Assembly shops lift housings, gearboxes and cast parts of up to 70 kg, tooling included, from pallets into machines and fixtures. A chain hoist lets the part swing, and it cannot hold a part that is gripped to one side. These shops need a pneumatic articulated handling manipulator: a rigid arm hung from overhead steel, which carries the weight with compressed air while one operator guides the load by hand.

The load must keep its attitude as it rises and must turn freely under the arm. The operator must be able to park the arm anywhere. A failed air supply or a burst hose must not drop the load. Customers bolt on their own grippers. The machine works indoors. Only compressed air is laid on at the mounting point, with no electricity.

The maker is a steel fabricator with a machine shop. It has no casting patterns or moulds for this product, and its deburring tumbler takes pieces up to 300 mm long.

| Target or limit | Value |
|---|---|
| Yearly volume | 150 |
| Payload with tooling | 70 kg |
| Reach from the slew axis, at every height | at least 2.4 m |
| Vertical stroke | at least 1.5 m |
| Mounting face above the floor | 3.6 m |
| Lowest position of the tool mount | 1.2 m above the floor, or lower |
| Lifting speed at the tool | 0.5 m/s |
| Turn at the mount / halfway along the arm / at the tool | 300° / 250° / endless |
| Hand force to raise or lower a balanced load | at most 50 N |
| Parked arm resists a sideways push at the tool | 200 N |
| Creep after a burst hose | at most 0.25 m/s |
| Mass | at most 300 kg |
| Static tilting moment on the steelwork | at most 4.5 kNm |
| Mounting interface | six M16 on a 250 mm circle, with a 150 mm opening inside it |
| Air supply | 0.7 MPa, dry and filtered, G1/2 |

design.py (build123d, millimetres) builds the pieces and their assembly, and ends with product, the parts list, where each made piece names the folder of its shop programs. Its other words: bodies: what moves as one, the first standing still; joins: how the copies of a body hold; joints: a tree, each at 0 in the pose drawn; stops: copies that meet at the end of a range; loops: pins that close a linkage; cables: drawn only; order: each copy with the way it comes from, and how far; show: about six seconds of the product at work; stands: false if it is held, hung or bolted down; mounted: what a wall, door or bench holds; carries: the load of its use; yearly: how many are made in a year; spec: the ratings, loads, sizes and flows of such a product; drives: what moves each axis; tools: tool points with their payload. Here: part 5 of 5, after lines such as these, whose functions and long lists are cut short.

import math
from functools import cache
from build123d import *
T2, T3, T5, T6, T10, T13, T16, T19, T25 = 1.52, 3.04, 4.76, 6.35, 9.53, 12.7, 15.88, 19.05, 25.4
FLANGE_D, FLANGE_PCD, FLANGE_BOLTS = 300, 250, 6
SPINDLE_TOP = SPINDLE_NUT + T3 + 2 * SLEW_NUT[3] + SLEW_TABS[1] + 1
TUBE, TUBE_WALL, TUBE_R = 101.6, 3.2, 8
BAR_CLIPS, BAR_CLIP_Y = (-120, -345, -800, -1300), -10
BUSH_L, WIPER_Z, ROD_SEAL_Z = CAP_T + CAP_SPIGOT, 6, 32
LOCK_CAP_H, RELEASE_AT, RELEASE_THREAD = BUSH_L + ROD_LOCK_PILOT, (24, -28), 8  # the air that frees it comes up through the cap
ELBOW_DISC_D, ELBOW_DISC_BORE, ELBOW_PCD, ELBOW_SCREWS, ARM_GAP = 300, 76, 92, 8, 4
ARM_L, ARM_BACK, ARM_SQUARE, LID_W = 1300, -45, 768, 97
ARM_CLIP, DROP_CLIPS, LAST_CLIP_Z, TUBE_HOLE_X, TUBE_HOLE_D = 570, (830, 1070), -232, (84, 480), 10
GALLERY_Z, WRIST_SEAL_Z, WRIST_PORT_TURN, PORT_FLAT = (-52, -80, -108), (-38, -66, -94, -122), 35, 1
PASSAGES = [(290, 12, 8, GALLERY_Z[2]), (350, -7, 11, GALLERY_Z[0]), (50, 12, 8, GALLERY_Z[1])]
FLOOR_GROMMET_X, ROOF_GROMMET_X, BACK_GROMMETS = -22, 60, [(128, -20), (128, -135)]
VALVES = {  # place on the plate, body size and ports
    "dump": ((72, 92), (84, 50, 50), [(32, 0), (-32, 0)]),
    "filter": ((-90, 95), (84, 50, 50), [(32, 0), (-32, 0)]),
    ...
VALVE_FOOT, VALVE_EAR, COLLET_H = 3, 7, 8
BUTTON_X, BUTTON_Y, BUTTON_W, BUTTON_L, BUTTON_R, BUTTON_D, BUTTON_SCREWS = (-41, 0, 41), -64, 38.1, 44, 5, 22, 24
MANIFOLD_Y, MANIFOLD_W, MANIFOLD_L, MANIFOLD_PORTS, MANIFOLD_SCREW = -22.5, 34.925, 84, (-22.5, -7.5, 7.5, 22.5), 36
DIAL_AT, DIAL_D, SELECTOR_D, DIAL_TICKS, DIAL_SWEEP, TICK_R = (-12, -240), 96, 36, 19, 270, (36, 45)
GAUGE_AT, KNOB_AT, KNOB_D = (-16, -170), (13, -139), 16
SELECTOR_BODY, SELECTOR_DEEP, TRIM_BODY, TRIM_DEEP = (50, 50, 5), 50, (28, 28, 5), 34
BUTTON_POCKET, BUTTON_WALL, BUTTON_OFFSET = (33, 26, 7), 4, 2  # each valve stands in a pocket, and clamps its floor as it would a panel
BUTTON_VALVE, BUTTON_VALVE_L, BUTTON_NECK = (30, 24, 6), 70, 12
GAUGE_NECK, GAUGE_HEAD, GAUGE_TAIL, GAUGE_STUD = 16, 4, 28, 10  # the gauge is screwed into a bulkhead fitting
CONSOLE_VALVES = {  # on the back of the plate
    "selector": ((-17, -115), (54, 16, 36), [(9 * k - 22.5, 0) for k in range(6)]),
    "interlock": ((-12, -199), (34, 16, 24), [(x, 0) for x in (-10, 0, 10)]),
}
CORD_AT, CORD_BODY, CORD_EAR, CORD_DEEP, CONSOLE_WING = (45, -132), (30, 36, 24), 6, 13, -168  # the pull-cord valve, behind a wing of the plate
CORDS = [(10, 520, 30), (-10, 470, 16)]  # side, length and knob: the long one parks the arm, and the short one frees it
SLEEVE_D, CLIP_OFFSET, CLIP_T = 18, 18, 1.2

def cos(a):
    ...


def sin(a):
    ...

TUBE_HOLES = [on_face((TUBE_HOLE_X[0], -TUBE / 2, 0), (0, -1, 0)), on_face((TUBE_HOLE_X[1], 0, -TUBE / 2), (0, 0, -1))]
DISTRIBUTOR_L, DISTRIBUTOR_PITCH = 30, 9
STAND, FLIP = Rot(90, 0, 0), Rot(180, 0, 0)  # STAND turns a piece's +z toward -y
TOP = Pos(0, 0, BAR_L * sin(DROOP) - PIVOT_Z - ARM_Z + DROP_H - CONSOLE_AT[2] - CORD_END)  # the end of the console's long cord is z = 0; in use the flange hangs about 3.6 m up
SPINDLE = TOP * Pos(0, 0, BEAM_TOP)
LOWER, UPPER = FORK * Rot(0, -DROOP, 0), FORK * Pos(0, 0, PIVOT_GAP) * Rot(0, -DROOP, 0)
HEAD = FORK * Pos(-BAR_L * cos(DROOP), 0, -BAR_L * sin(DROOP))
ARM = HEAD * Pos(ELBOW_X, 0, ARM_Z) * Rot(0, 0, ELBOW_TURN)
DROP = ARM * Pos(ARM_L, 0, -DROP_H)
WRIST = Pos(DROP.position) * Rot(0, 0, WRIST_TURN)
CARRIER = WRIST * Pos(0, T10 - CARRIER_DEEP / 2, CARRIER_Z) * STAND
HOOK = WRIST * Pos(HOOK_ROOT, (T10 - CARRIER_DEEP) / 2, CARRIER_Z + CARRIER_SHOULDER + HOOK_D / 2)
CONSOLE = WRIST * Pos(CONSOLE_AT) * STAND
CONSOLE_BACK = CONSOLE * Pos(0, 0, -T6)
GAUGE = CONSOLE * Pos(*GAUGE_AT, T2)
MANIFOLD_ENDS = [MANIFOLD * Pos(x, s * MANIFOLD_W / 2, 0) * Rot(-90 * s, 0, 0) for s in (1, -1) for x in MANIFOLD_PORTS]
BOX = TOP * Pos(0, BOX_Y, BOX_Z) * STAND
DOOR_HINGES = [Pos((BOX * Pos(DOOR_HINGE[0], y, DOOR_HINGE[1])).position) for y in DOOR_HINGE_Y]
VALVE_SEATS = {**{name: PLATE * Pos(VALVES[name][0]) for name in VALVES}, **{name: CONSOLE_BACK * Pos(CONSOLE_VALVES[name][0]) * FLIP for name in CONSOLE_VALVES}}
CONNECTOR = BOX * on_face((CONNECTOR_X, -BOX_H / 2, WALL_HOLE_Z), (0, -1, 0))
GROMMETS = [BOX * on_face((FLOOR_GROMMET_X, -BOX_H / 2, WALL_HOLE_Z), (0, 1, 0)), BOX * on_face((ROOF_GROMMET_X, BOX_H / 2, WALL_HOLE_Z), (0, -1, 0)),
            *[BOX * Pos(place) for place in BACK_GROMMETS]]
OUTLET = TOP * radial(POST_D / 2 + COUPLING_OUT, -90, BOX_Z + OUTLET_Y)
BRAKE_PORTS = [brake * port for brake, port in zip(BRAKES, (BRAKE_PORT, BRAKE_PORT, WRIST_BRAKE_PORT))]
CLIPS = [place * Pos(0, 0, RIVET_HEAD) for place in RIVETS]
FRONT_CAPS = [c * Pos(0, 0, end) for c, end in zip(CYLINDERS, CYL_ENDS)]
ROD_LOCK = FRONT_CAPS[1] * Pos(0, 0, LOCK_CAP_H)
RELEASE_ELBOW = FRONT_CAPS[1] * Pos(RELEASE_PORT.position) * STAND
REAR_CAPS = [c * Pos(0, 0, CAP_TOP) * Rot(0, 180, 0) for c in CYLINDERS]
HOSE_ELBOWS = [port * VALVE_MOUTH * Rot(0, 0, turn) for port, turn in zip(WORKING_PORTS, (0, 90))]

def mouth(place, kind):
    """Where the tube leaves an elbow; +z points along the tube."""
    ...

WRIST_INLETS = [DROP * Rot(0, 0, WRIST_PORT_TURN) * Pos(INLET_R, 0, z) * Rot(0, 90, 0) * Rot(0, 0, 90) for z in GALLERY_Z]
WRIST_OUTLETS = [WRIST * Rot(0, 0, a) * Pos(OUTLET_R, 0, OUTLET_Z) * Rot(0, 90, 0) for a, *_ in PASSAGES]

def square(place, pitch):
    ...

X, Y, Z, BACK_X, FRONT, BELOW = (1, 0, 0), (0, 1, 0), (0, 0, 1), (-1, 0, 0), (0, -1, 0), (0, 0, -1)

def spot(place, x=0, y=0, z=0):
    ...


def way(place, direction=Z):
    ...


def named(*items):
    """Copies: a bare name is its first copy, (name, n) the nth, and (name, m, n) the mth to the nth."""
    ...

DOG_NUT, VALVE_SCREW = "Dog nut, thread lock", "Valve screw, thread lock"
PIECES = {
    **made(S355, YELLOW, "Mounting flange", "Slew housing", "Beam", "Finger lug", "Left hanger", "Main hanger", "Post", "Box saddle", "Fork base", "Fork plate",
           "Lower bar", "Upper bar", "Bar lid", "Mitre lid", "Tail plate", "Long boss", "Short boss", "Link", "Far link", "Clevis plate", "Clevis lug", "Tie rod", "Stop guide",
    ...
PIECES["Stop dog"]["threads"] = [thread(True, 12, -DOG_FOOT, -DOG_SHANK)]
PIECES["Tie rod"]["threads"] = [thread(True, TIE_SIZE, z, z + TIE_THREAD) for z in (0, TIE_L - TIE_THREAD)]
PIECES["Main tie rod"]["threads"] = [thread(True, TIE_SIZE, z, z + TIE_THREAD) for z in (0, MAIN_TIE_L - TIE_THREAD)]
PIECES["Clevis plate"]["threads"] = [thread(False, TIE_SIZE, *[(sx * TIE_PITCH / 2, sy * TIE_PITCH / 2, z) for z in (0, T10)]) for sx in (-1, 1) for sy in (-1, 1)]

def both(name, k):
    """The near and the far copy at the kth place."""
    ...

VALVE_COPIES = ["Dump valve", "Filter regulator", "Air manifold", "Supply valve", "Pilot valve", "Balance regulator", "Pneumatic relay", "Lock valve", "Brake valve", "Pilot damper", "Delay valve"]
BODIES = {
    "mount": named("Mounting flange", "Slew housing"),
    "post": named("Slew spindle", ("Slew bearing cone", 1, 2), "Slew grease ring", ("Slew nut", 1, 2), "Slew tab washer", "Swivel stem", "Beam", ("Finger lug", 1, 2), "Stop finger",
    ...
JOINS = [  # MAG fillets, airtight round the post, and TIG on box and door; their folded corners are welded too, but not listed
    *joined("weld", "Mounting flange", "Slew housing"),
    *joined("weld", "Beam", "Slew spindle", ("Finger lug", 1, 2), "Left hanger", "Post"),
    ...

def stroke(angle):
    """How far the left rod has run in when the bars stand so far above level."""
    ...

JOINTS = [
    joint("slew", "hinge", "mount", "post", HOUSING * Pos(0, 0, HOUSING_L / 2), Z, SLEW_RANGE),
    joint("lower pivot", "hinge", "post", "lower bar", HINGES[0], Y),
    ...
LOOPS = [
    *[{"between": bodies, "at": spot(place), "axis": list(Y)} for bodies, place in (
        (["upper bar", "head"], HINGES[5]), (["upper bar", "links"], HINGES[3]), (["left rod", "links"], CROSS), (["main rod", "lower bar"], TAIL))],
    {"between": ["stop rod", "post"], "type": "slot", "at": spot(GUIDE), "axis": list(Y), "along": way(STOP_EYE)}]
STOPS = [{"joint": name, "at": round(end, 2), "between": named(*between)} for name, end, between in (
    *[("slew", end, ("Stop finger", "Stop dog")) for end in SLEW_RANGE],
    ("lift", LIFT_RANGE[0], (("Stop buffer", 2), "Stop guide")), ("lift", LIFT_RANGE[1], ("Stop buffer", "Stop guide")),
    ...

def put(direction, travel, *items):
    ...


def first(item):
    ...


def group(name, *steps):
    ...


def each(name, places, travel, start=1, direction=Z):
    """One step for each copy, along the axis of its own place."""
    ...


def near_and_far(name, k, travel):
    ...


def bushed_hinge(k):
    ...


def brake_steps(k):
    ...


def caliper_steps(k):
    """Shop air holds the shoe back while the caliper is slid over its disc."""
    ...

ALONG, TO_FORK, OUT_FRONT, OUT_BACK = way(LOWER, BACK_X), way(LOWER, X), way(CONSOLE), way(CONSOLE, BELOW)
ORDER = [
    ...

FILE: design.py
    group("head", first("Head top"), put(Z, 120, "Elbow housing"), put(BELOW, 60, "Head web"), put(BACK_X, 30, "Head front"), *near_and_far("Head plate", 1, 30),
          *near_and_far("Head rib", 1, 30), put(BELOW, 300, "Elbow bearing cup", "Elbow bearing cone"), put(Z, 50, ("Elbow bearing cup", 2), ("Elbow bearing cone", 2)),
          put(Z, 25, "Elbow seal"), group("elbow disc", first("Elbow disc"), put(Z, 30, ("Stop dog", 2)), put(BELOW, 30, (DOG_NUT, 2)), put(Z, 30, "Dog buffer")),
          put(Z, 30, "@elbow disc"), put(Z, 40, ("Elbow disc screw", 1, ELBOW_SCREWS))),
    put(ALONG, 250, "@head"), *bushed_hinge(5), *bushed_hinge(6),
    group("drop", first("Drop tube"), put(way(ARM, BACK_X), 40, "Arm nose"), put(BELOW, 30, "Drop flange")),
    group("second arm", first("Second arm"), put(BELOW, 130, "Elbow spindle"), put(way(ARM, BACK_X), 30, "Arm back"), put(way(ARM, BACK_X), 30, "Brake ledge"), put(way(ARM, X), 40, "@drop"),
          *each("Rivet nut", CLIPS[4:], 20, 5), *each("Hose clip", CLIPS[4:], 30, 5), *each("Clip screw", CLIPS[4:], 40, 5),
          *each("Arm grommet", [ARM * hole for hole in TUBE_HOLES], 20), put(Z, 40, both("Caliper bush", 2))),
    put(Z, 260, "@second arm"), put(BELOW, 280, "Elbow grease ring"), put(BELOW, 280, "Elbow tab washer"), put(BELOW, 280, "Elbow nut"), *caliper_steps(2),
    # The wrist shaft stands with its flange on the anvil while a sleeve presses the lower bearing on by its inner ring. The body is warmed to 80 C, which opens
    # its seats by 0.09, so that the outer rings slide in; the upper bearing goes on last, against the same anvil, and no force passes through the balls
    group("wrist shaft", first("Wrist shaft"), put(Z, 180, "Wrist outer ring", "Wrist inner ring"), put(BELOW, 20, ("Hub dowel", 1, 2))),
    group("rotary joint", first("Wrist body"), *[put(Z, 30 - z, ("Wrist seal", k)) for k, z in reversed(list(enumerate(WRIST_SEAL_Z, 1)))],
          put(BELOW, 180, "@wrist shaft"), put(Z, 40, "Wrist top outer ring", "Wrist top inner ring"), put(Z, 30, "Wrist tab washer"), put(Z, 30, "Wrist nut")),
    put(BELOW, 30, "@rotary joint"), put(BELOW, 230, ("Wrist screw", 1, 6)), put(BELOW, 100, "Wrist disc"), put(BELOW, 110, ("Disc screw", 1, 4)),
    *each("Inlet elbow", WRIST_INLETS, 70), group("wrist hub", first("Wrist hub"), put(Z, 10, ("Hub seal", 1, 3)), *each("Wrist elbow", WRIST_OUTLETS, 30)), put(BELOW, 30, "@wrist hub"),
    put(BELOW, 80, "Wrist brake arm"), put(BELOW, 80, ("Hub screw", 1, 6)), *brake_steps(3),
    group("carrier", first("Carrier top"), put(Z, 30, "Carrier stem"), put(BELOW, 30, "Carrier web"), put(BELOW, 160, ("Carrier gusset", 1, 2)), put(way(WRIST, BACK_X), 60, "Hose hook"),
          put(way(CARRIER), 30, "Tool plate"), put(way(CARRIER), 40, ("Carrier bolt", 1, 4), ("Spare bolt", 1, 2))),
    put(BELOW, 80, "@carrier"), put(way(WRIST, Y), 110, "Cross bolt"), put(way(WRIST, FRONT), 70, "Cross nut"),
    group("box", first("Box"), put(FRONT, 40, "Lock keeper"), put(X, 30, ("Box hinge", 1, 2)), *each("Grommet", GROMMETS, 20, direction=BELOW), put(BELOW, 30, "Tube connector"),
          {"put": named("Connector nut"), "path": [[0, 0, 25], [0, -120, 0]]}),
    group("valve plate", first("Valve plate"), put(Y, 20, ("Plate grommet", 1, 2)), put(FRONT, 30, *VALVE_COPIES), put(FRONT, 90, (VALVE_SCREW, 1, 2 * len(VALVES)))),
    put(FRONT, 40, ("Box stud", 1, 4)), put(FRONT, 60, "@box"), put(FRONT, 190, ("Box nut", 1, 4)), put(FRONT, 190, "@valve plate"), put(FRONT, 190, ("Plate nut", 1, 4)),
    group("door", first("Door"), put(X, 30, ("Door hinge", 1, 2)), put(Y, 40, "Door gasket"), put(FRONT, 50, "Lock body", "Lock knob"), put(Y, 40, "Lock nut"), put(Y, 20, "Lock cam"),
          put(Y, 30, "Cam screw")),
    {**put(Z, 40, "@door"), "turn": {"at": spot(DOOR_HINGES[0]), "axis": list(Z), "angle": 100}},
    group("console", first("Console plate"), put(OUT_FRONT, 20, "Console panel"), put(OUT_FRONT, 20, ("Panel screw", 1, 4)), put(OUT_FRONT, 20, ("Button housing", 1, 2), "Indicator housing"),
          put(OUT_BACK, 30, ("Housing screw", 1, 6)), put(Z, 100, ("Button valve", 1, 3)), put(BELOW, 250, "Brake button", "Load button", "Stop button"), put(OUT_FRONT, 20, "Indicator"),
          group("manifold", first("Console manifold"), put(Z, 20, ("Manifold fitting", 1, 4)), put(BELOW, 20, ("Pilot fitting", 1, 3)), put(BELOW, 20, "Supply distributor")),
          put(OUT_BACK, 30, "@manifold"), put(OUT_BACK, 60, ("Manifold screw", 1, 2)), put(OUT_FRONT, 60, "Gauge fitting"), put(OUT_BACK, 60, "Gauge nut"),
          put(OUT_BACK, 60, "Pressure selector", "Interlock valve", "Cord valve"), put(OUT_BACK, 60, ("Console valve screw", 1, 6)),
          put(OUT_BACK, 90, "Load selector", "Trim regulator"), put(OUT_FRONT, 60, "Selector dial"), put(OUT_FRONT, 60, "Selector nut", "Trim nut"),
          put(OUT_FRONT, 60, "Gauge"), put(OUT_FRONT, 50, "Selector knob", "Trim knob")),
    put(BELOW, 100, "@console"),
]


# ---------------------------------------------------------------- hoses
def hose(d, *stations, finish="black rubber"):
    """A hose through stations (body, point) or (body, point, direction); without a direction it runs from the station before to the one after."""
    points, through = [Vector(s[1]) for s in stations], []
    for k, station in enumerate(stations):
        direction = Vector(station[2]) if len(station) > 2 else (points[k + 1] - points[k]).normalized() + (points[k] - points[k - 1]).normalized()
        through.append([station[0], [round(v, 2) for v in points[k]], [round(v, 4) for v in direction.normalized()]])
    return {"d": d, "finish": finish, "through": through}


def leaves(body, place, z=0):
    return body, spot(place, z=z), way(place)


def enters(body, place, z=0):
    return body, spot(place, z=z), way(place, BELOW)


def port(name, k):
    _, (_, _, deep), ports = {**VALVES, **CONSOLE_VALVES}[name]
    return VALVE_SEATS[name] * Pos(*ports[k], deep + COLLET_H)


def arch(body, frame, d, start, end, crown, aside=0, **finish):
    """A tube that arches between two ports, up to the frame's z = crown, and leans aside to pass others."""
    a, b = [(frame.inverse() * place).position for place in (start, end)]
    along = Vector(b.X - a.X, b.Y - a.Y).normalized()
    top = spot(frame, (a.X + b.X) / 2 - aside * along.Y, (a.Y + b.Y) / 2 + aside * along.X, crown)
    return hose(d, leaves(body, start), (body, top, way(frame, along)), enters(body, end), **finish)


def jumper(d, start, end, crown, aside=0):
    return arch("post", BOX, d, start, end, crown, aside, finish="#2c58a8 plastic")


def console_jumper(start, end, crown, aside=0):
    return arch("console", CONSOLE, 4, start, end, -crown, aside)


def clipped(k, direction):
    return "upper bar" if k < len(BAR_CLIPS) else "second arm", spot(CLIPS[k], 0, CLIP_OFFSET, SLEEVE_D / 2 + CLIP_T + 0.3), way(CLIPS[k], direction)


def coil(k):
    """The kth of the four tubes that hang in turns over the hook; it comes in at the bottom and leaves downward at the front."""
    wide, high, pitch = 58 + 9 * k, 108 + 9 * k, 22 - 2 * (k % 2)
    return [("carrier", spot(HOOK, -40 - 5 * (k % 2) - pitch * n / 4 + 7 * (k - 1.5) * cos(90 * n) * (n % 8 > 3), wide * sin(90 * n), -98 - high * cos(90 * n)),
             way(HOOK, (-0.06, cos(90 * n), sin(90 * n)))) for n in range(12)]


def console_tube(k, *start):
    return hose(8, *start, ("carrier", spot(WRIST, 50 - 3 * k, -62 - 9 * (k % 2), -280 - 6 * k)), ("carrier", spot(WRIST, -46 + 8 * k, -85 - 9 * (k % 2), -400 - 8 * k)),
                ("carrier", spot(WRIST, -98 + 5 * k, -92 - 4 * k, -480 - 12 * k)), *coil(k), enters("console", MANIFOLD_ENDS[3 - k], 16))


def console_link(*stations):
    """A pilot tube on the console, through points (x, y, z) or (x, y, z, direction)."""
    return hose(4, *[("console", spot(CONSOLE, *s[:3]), *[way(CONSOLE, d) for d in s[3:]]) for s in stations])


def behind(place, direction):
    """A port as a station of such a tube."""
    return *(CONSOLE.inverse() * place).position, direction


FITTING_END, MANIFOLD_Z = MANIFOLD_Y - MANIFOLD_W / 2 - 8, -T6 - MANIFOLD_W / 2
VALVE_TOP, VALVE_Z, VALVE_SIDE = BUTTON_Y - BUTTON_L / 2 + BUTTON_WALL + BUTTON_VALVE_L, BUTTON_W / 2 + BUTTON_OFFSET, BUTTON_X[2] + BUTTON_VALVE[0] / 2
SUPPLIES = square(MANIFOLD_ENDS[7] * Pos(0, 0, DISTRIBUTOR_L), DISTRIBUTOR_PITCH)
TRIM_PORTS = [CONSOLE_BACK * Pos(KNOB_AT[0] + x, KNOB_AT[1] - 8, -TRIM_DEEP) * FLIP for x in (7, -7)]
SELECTOR_PORTS = [CONSOLE_BACK * Pos(DIAL_AT[0] + x, DIAL_AT[1], -SELECTOR_DEEP) * FLIP for x in (14, -14)]
CORD_OUTLET, CORD_INLET = [(CORD_AT[0] + x, CORD_AT[1] + CORD_BODY[1] / 2 + COLLET_H, -T6 - CORD_DEEP) for x, *_ in CORDS]
SLEEVE_END = clipped(7, X)
CONNECTOR_IN = CONNECTOR * Pos(0, 0, -14) * FLIP
# Air, dry and unoiled, is the only supply; there is no electric part.
#   supply, 0.7 MPa: inlet swivel and non-return valve, spindle, reservoir in the post, dump valve (with the reservoir's gauge), filter regulator (0.6 MPa), manifold;
#     from there to the relay, and through the supply valve to the pilot valve and the console
#   three 6 mm tubes in the sleeve and three passages in the wrist join box and console: pilot line, run line and supply, from the top down
#   two settings, side by side: the trim regulator balances the empty arm (0.20 MPa), and the load selector the arm with its load (0.37 MPa for 70 kg)
#   pilot line: the pressure selector passes one of them, and keeps its side without air; the gauge shows what it passes, and the indicator that this is the load's.
#     In the box the line holds the pilot valve open, and sets the relay through the balance regulator, which only limits it to 0.45 MPa, and the pilot damper,
#     which spreads a change of load over 2.5 s, so that the safety valves stay open
#   working line: relay, lock valve (held open by the pilot valve), and through a safety valve each to the cap side of the main cylinder and the rod side of the left one
#   run line, 0.6 MPa: supply, cord valve, red button, black button; each is open at rest, and vents the line when it is pulled or pressed. The line frees the wrist and elbow brakes
#     and pilots the brake valve, which passes the pilot valve's air, from the delay valve, to the slew brake and the rod lock
#   change of load: the black button, pressed, feeds the green one, whose pulse goes through the interlock valve and turns the pressure selector over.
#     The plugged ports of the supply distributor and the interlock valve are for the customer's gripper: its air, and its signal that a load hangs
# Red, black or the long cord, or a lost run or supply tube, sets all four brakes. The lock valve stays open under the buttons, so that the parked cylinders follow the pilot, and
# nothing is stored up against the moment when the brakes let go. The green button is dead unless the arm is parked.
# A lost pilot tube drops the pilot valve: the lock valve shuts the air in, and the rod lock and the slew brake set.
# When the works air fails, the reservoir lets the load be put down; once it is under 0.5 MPa, or is emptied by the dump valve, the supply valve vents the console,
# and all four brakes set and the lock valve shuts. The brake valve frees the rod lock after 3 s, when a change of load has ended.
# When the air or the pilot comes back, the delay valve keeps the rod lock set for 25 s, while emptied cylinders fill through the bleeds of their safety valves.
# At 0.7 m/s of the tool, up or down, the safety valves shut to their bleeds: after a burst hose the arm creeps at 0.2 m/s at most, until a button or the long cord stops it.
CABLES = [
    jumper(12, OUTLET * Pos(0, 0, 24), port("dump", 0), 115, 6),
    jumper(12, port("dump", 1), port("filter", 0), 121),
    jumper(10, port("filter", 1), port("manifold", 0), 135),
    jumper(10, port("manifold", 2), port("relay", 0), 140),
    jumper(6, port("manifold", 1), port("supply", 0), 80),
    jumper(6, port("supply", 2), port("pilot", 0), 90),
    jumper(6, port("pilot", 2), port("limit", 0), 108, -8),
    jumper(6, port("limit", 1), port("damper", 0), 94),
    jumper(6, port("damper", 1), port("relay", 2), 94),
    jumper(6, port("pilot", 3), port("lock", 3), 77),
    jumper(6, port("pilot", 4), port("delay", 0), 73),
    jumper(6, port("delay", 1), port("brake", 0), 74),
    jumper(10, port("relay", 1), port("lock", 0), 112),
    *[hose(6, leaves("post", start), ("post", spot(BOX, x, y, z)), enters("post", CONNECTOR_IN * Pos(dx, dy)), finish="#2c58a8 plastic") for start, (x, y, z), (dx, dy) in (
        (port("supply", 1), (-30, -115, 128), (-6, 0)), (port("pilot", 1), (28, -160, 80), (3, -5)), (port("brake", 1), (-25, -142, 88), (3, 5)))],
    hose(12, leaves("post", port("lock", 1)), ("post", spot(BOX, -19, -135, 105)), enters("post", GROMMETS[0]), ("post", spot(TOP, -75, -165, -896), BACK_X), ("post", spot(TOP, -160, -140, -886)),
         ("post", spot(TOP, -189, -118, -800)), ("post", spot(TOP, -194, -114, -690)), ("left cylinder", spot(TOP, -270, -104, -592), BACK_X), enters("left cylinder", mouth(HOSE_ELBOWS[0], "port"))),
    hose(12, leaves("post", port("lock", 2)), ("post", spot(BOX, 50, -28, 138)), ("post", spot(BOX, *BACK_GROMMETS[0], 60), way(BOX, BELOW)), enters("post", GROMMETS[2]),
         ("post", spot(TOP, 120, -10, -660)), enters("main cylinder", mouth(HOSE_ELBOWS[1], "port"))),
    hose(8, leaves("post", port("brake", 2)), ("post", spot(BOX, -30, -20, 150)), ("post", spot(BOX, 45, 125, 140)), enters("post", GROMMETS[1]), ("post", spot(TOP, 95, -150, -310)),
         enters("slew caliper", BRAKE_PORTS[0], 16)),
    hose(6, leaves("post", port("brake", 3)), ("post", spot(BOX, 14, -138, 152), X), ("post", spot(BOX, *BACK_GROMMETS[1], 50), way(BOX, BELOW)), enters("post", GROMMETS[3]),
         ("post", spot(TOP, 122, -20, -800)), ("post", spot(TOP, 122, 70, -1050)), enters("main cylinder", mouth(RELEASE_ELBOW, "inlet"))),
    hose(SLEEVE_D, leaves("post", CONNECTOR, 30), *[("post", spot(TOP, *bend)) for bend in ((45, -170, -930), (126, -160, -1042), (205, -135, -1130), (228, -112, -1195),
         (195, -84, -1244), (120, -45, -1255))], ("upper bar", spot(UPPER, -10, -28, -78)), *[clipped(k, BACK_X) for k in range(len(BAR_CLIPS))],
         ("upper bar", spot(UPPER, -1400, 10, -105)), ("head", spot(HEAD, 50, 88, 130)), ("head", spot(HEAD, -35, 100, 10)), ("head", spot(HEAD, -108, 0, -85), FRONT),
         ("head", spot(HEAD, -88, -120, 60)), ("head", spot(HEAD, -25, -170, 225)), ("second arm", spot(ARM, 350, -40, -78)), clipped(4, X),
         ("second arm", spot(ARM, ARM_SQUARE, -CLIP_OFFSET, -66), way(ARM, X)), clipped(5, X), clipped(6, X),
         ("second arm", spot(ARM, 1185, -12, -88)), ("second arm", spot(ARM, 1240, 22, -165)), SLEEVE_END),
    hose(4, leaves("elbow caliper", BRAKE_PORTS[1], 8), ("second arm", spot(ARM, -100, -74, 0)), ("second arm", spot(ARM, TUBE_HOLE_X[0] - 18, -68, 0), way(ARM, X)),
         ("second arm", spot(ARM, TUBE_HOLE_X[0], -TUBE / 2, 0), way(ARM, Y)), ("second arm", spot(ARM, 125, -10, 0), way(ARM, X)), ("second arm", spot(ARM, TUBE_HOLE_X[1] - 35, 0, -10), way(ARM, X)),
         ("second arm", spot(ARM, TUBE_HOLE_X[1], 0, -TUBE / 2), BELOW),
         ("second arm", spot(ARM, 515, -6, -78)), clipped(4, X), finish="grey plastic"),  # it leaves the run line at a tee inside the sleeve
    *[hose(6, SLEEVE_END, ("second arm", spot(DROP, -8 + 3 * k, 72 + 6 * k, 22)), ("second arm", spot(DROP, -6 + 3 * k, 88 + 6 * k, z / 2)), enters("second arm", mouth(inlet, "inlet")))
      for k, (z, inlet) in enumerate(zip(GALLERY_Z, WRIST_INLETS))],
    *[console_tube(k, leaves("carrier", mouth(outlet, "wrist")), ("carrier", spot(WRIST, *bend))) for k, (outlet, bend) in enumerate(zip(WRIST_OUTLETS, ((36, -56, -225), (56, -36, -232), (62, -4, -232))))],
    console_tube(3, leaves("carrier", BRAKE_PORTS[2], 16), ("carrier", spot(WRIST, -80, 62, -220)), ("carrier", spot(WRIST, 30, 62, -228)), ("carrier", spot(WRIST, 70, -15, -245))),
    # Supply through the cord valve to the red button, red to black, and black to the wrist brake and the run line
    console_link(behind(SUPPLIES[3], FRONT), (31, -88, CORD_INLET[2]), (*CORD_INLET, FRONT)),
    console_link((*CORD_OUTLET, Y), (70, -56, -4), (72, -32, 14), (VALVE_SIDE, -24, VALVE_Z, BACK_X)),
    console_link((48, VALVE_TOP, VALVE_Z + 6, Y), (0, VALVE_TOP + 30, VALVE_Z + 6), (-48, VALVE_TOP, VALVE_Z + 6, FRONT)),
    console_link((MANIFOLD_PORTS[0], FITTING_END, MANIFOLD_Z, FRONT), (-45, -70, MANIFOLD_Z, BACK_X), (-70, -42, -4), (-71, -27, 13), (-VALVE_SIDE, -24, VALVE_Z, X)),
    console_link((MANIFOLD_PORTS[1], FITTING_END, MANIFOLD_Z, FRONT), (-42, -82, MANIFOLD_Z, BACK_X), (-72, -56, -4), (-72, -38, 16), (-VALVE_SIDE, -34, VALVE_Z, X)),
    # Black to green, green to the interlock valve, and on to the pressure selector
    console_link((-36, VALVE_TOP, VALVE_Z - 6, Y), (-21, VALVE_TOP + 15, VALVE_Z - 6), (-6, VALVE_TOP, VALVE_Z - 6, FRONT)),
    console_link((6, VALVE_TOP, VALVE_Z - 6, Y), (32, VALVE_TOP + 22, 6), (62, -14, -14), (48, -70, -42), (14, -170, -62), behind(port("interlock", 2), Z)),
    console_jumper(port("interlock", 1), port("selector", 2), 80),
    # Supply to both settings, and each to the pressure selector
    console_link(behind(SUPPLIES[2], FRONT), (26, -122, -58), behind(TRIM_PORTS[0], Z)),
    console_link(behind(SUPPLIES[0], FRONT), (16, -120, -72), (6, -205, -84), behind(SELECTOR_PORTS[0], Z)),
    console_jumper(TRIM_PORTS[1], port("selector", 5), 65),
    console_jumper(SELECTOR_PORTS[1], port("selector", 1), 100),
    # The pressure selector to the pilot line, the gauge and the indicator
    console_link(behind(port("selector", 4), BELOW), (1, -90, -67), (MANIFOLD_PORTS[2], FITTING_END, MANIFOLD_Z, Y)),
    console_jumper(port("selector", 3), GAUGE * Pos(0, 0, -GAUGE_TAIL) * FLIP, 70),
    console_link(behind(port("selector", 0), BELOW), (-44, -86, -68), (-56, -10, -24), (-50, 16, 10), (-22, 0, 44), (0, BUTTON_Y + 11, BUTTON_W + 3, FRONT)),
]

product = {
    "name": "Overhead pneumatic balancing manipulator",
    "yearly": 150,
    "pieces": PIECES,
    "bodies": BODIES,
    "joins": JOINS,
    "joints": JOINTS,
    "loops": LOOPS,
    "stops": STOPS,
    # Two 127 mm bores on levers of 240 and 260 mm: rated at the balance regulator's limit of 0.45 MPa, peak with it opened to the filter regulator's 0.6 MPa.
    # Both share one air line and balance the one lift, which the hand guides; the other three axes are moved by hand.
    # The brake of both is the rod lock in the main cylinder, which the bars tie to the left one.
    "drives": [{"joint": "lift", "by": named("Barrel", "Piston"), "rated": 5470, "peak": 7290, "speed": 80, "brake": True},
               {"joint": "main stroke", "by": named("Main barrel", ("Piston", 2)), "rated": 5700, "peak": 7600, "speed": 85, "brake": True}],
    "tools": [{"on": "Tool plate-1", "at": spot(CARRIER, 0, -130, 1.5 * T10), "payload_kg": 70}],
    "carries": [{"on": named("Tool plate"), "newtons": 690}],
    "cables": CABLES,
    "order": ORDER,
    "show": [
        {"move": {"lift": stroke(5), "elbow": -45}, "seconds": 1.5},
        {"move": {"slew": 70, "lift": stroke(25), "elbow": -110, "wrist": 90}, "seconds": 2},
        {"move": {"lift": stroke(-20), "wrist": 180}, "seconds": 1.3},
        {"move": {"slew": 0, "lift": 0, "elbow": 0, "wrist": 0}, "seconds": 2}],
    "stands": False,
    "mounted": named("Mounting flange", ("Mounting bolt", 1, 6), "Swivel body"),  # only the works' supply hose keeps the swivel body from turning
    "spec": {
        "grams": 230000,
        "mates": [["Mounting flange-1", f"PCD {FLANGE_PCD}"]],
        "loads": [*[{"in": copy, "bar": 7} for copy in named("Post", "Barrel", "Main barrel")],
                  {"joint": "slew", "newton_metres": 1370}, {"joint": "elbow", "newton_metres": 900}],  # the rated load, walked into the stops at 0.7 m/s
        "flows": [
            {"of": "air", "bar": 7, "in": spot(SPINDLE, z=SPINDLE_TOP + 30), "out": spot(OUTLET, z=5), "bore": 7},
            {"of": "air", "bar": 7, "in": spot(HOSE_ELBOWS[1], z=5), "out": spot(REAR_CAPS[1], z=BUSH_L + 3), "bore": 7},
            {"of": "air", "bar": 7, "in": spot(HOSE_ELBOWS[0], z=5), "out": spot(FRONT_CAPS[0], y=30, z=BUSH_L + 3), "bore": 7},
            {"of": "air", "bar": 6, "in": spot(RELEASE_ELBOW, z=3), "out": spot(ROD_LOCK, *RELEASE_AT, 5), "bore": 3},
            *[{"of": "air", "bar": 6, "in": spot(WRIST_INLETS[GALLERY_Z.index(z)], z=3), "out": spot(outlet, z=3), "bore": 3} for (*_, z), outlet in zip(PASSAGES, WRIST_OUTLETS)]],
    },
}
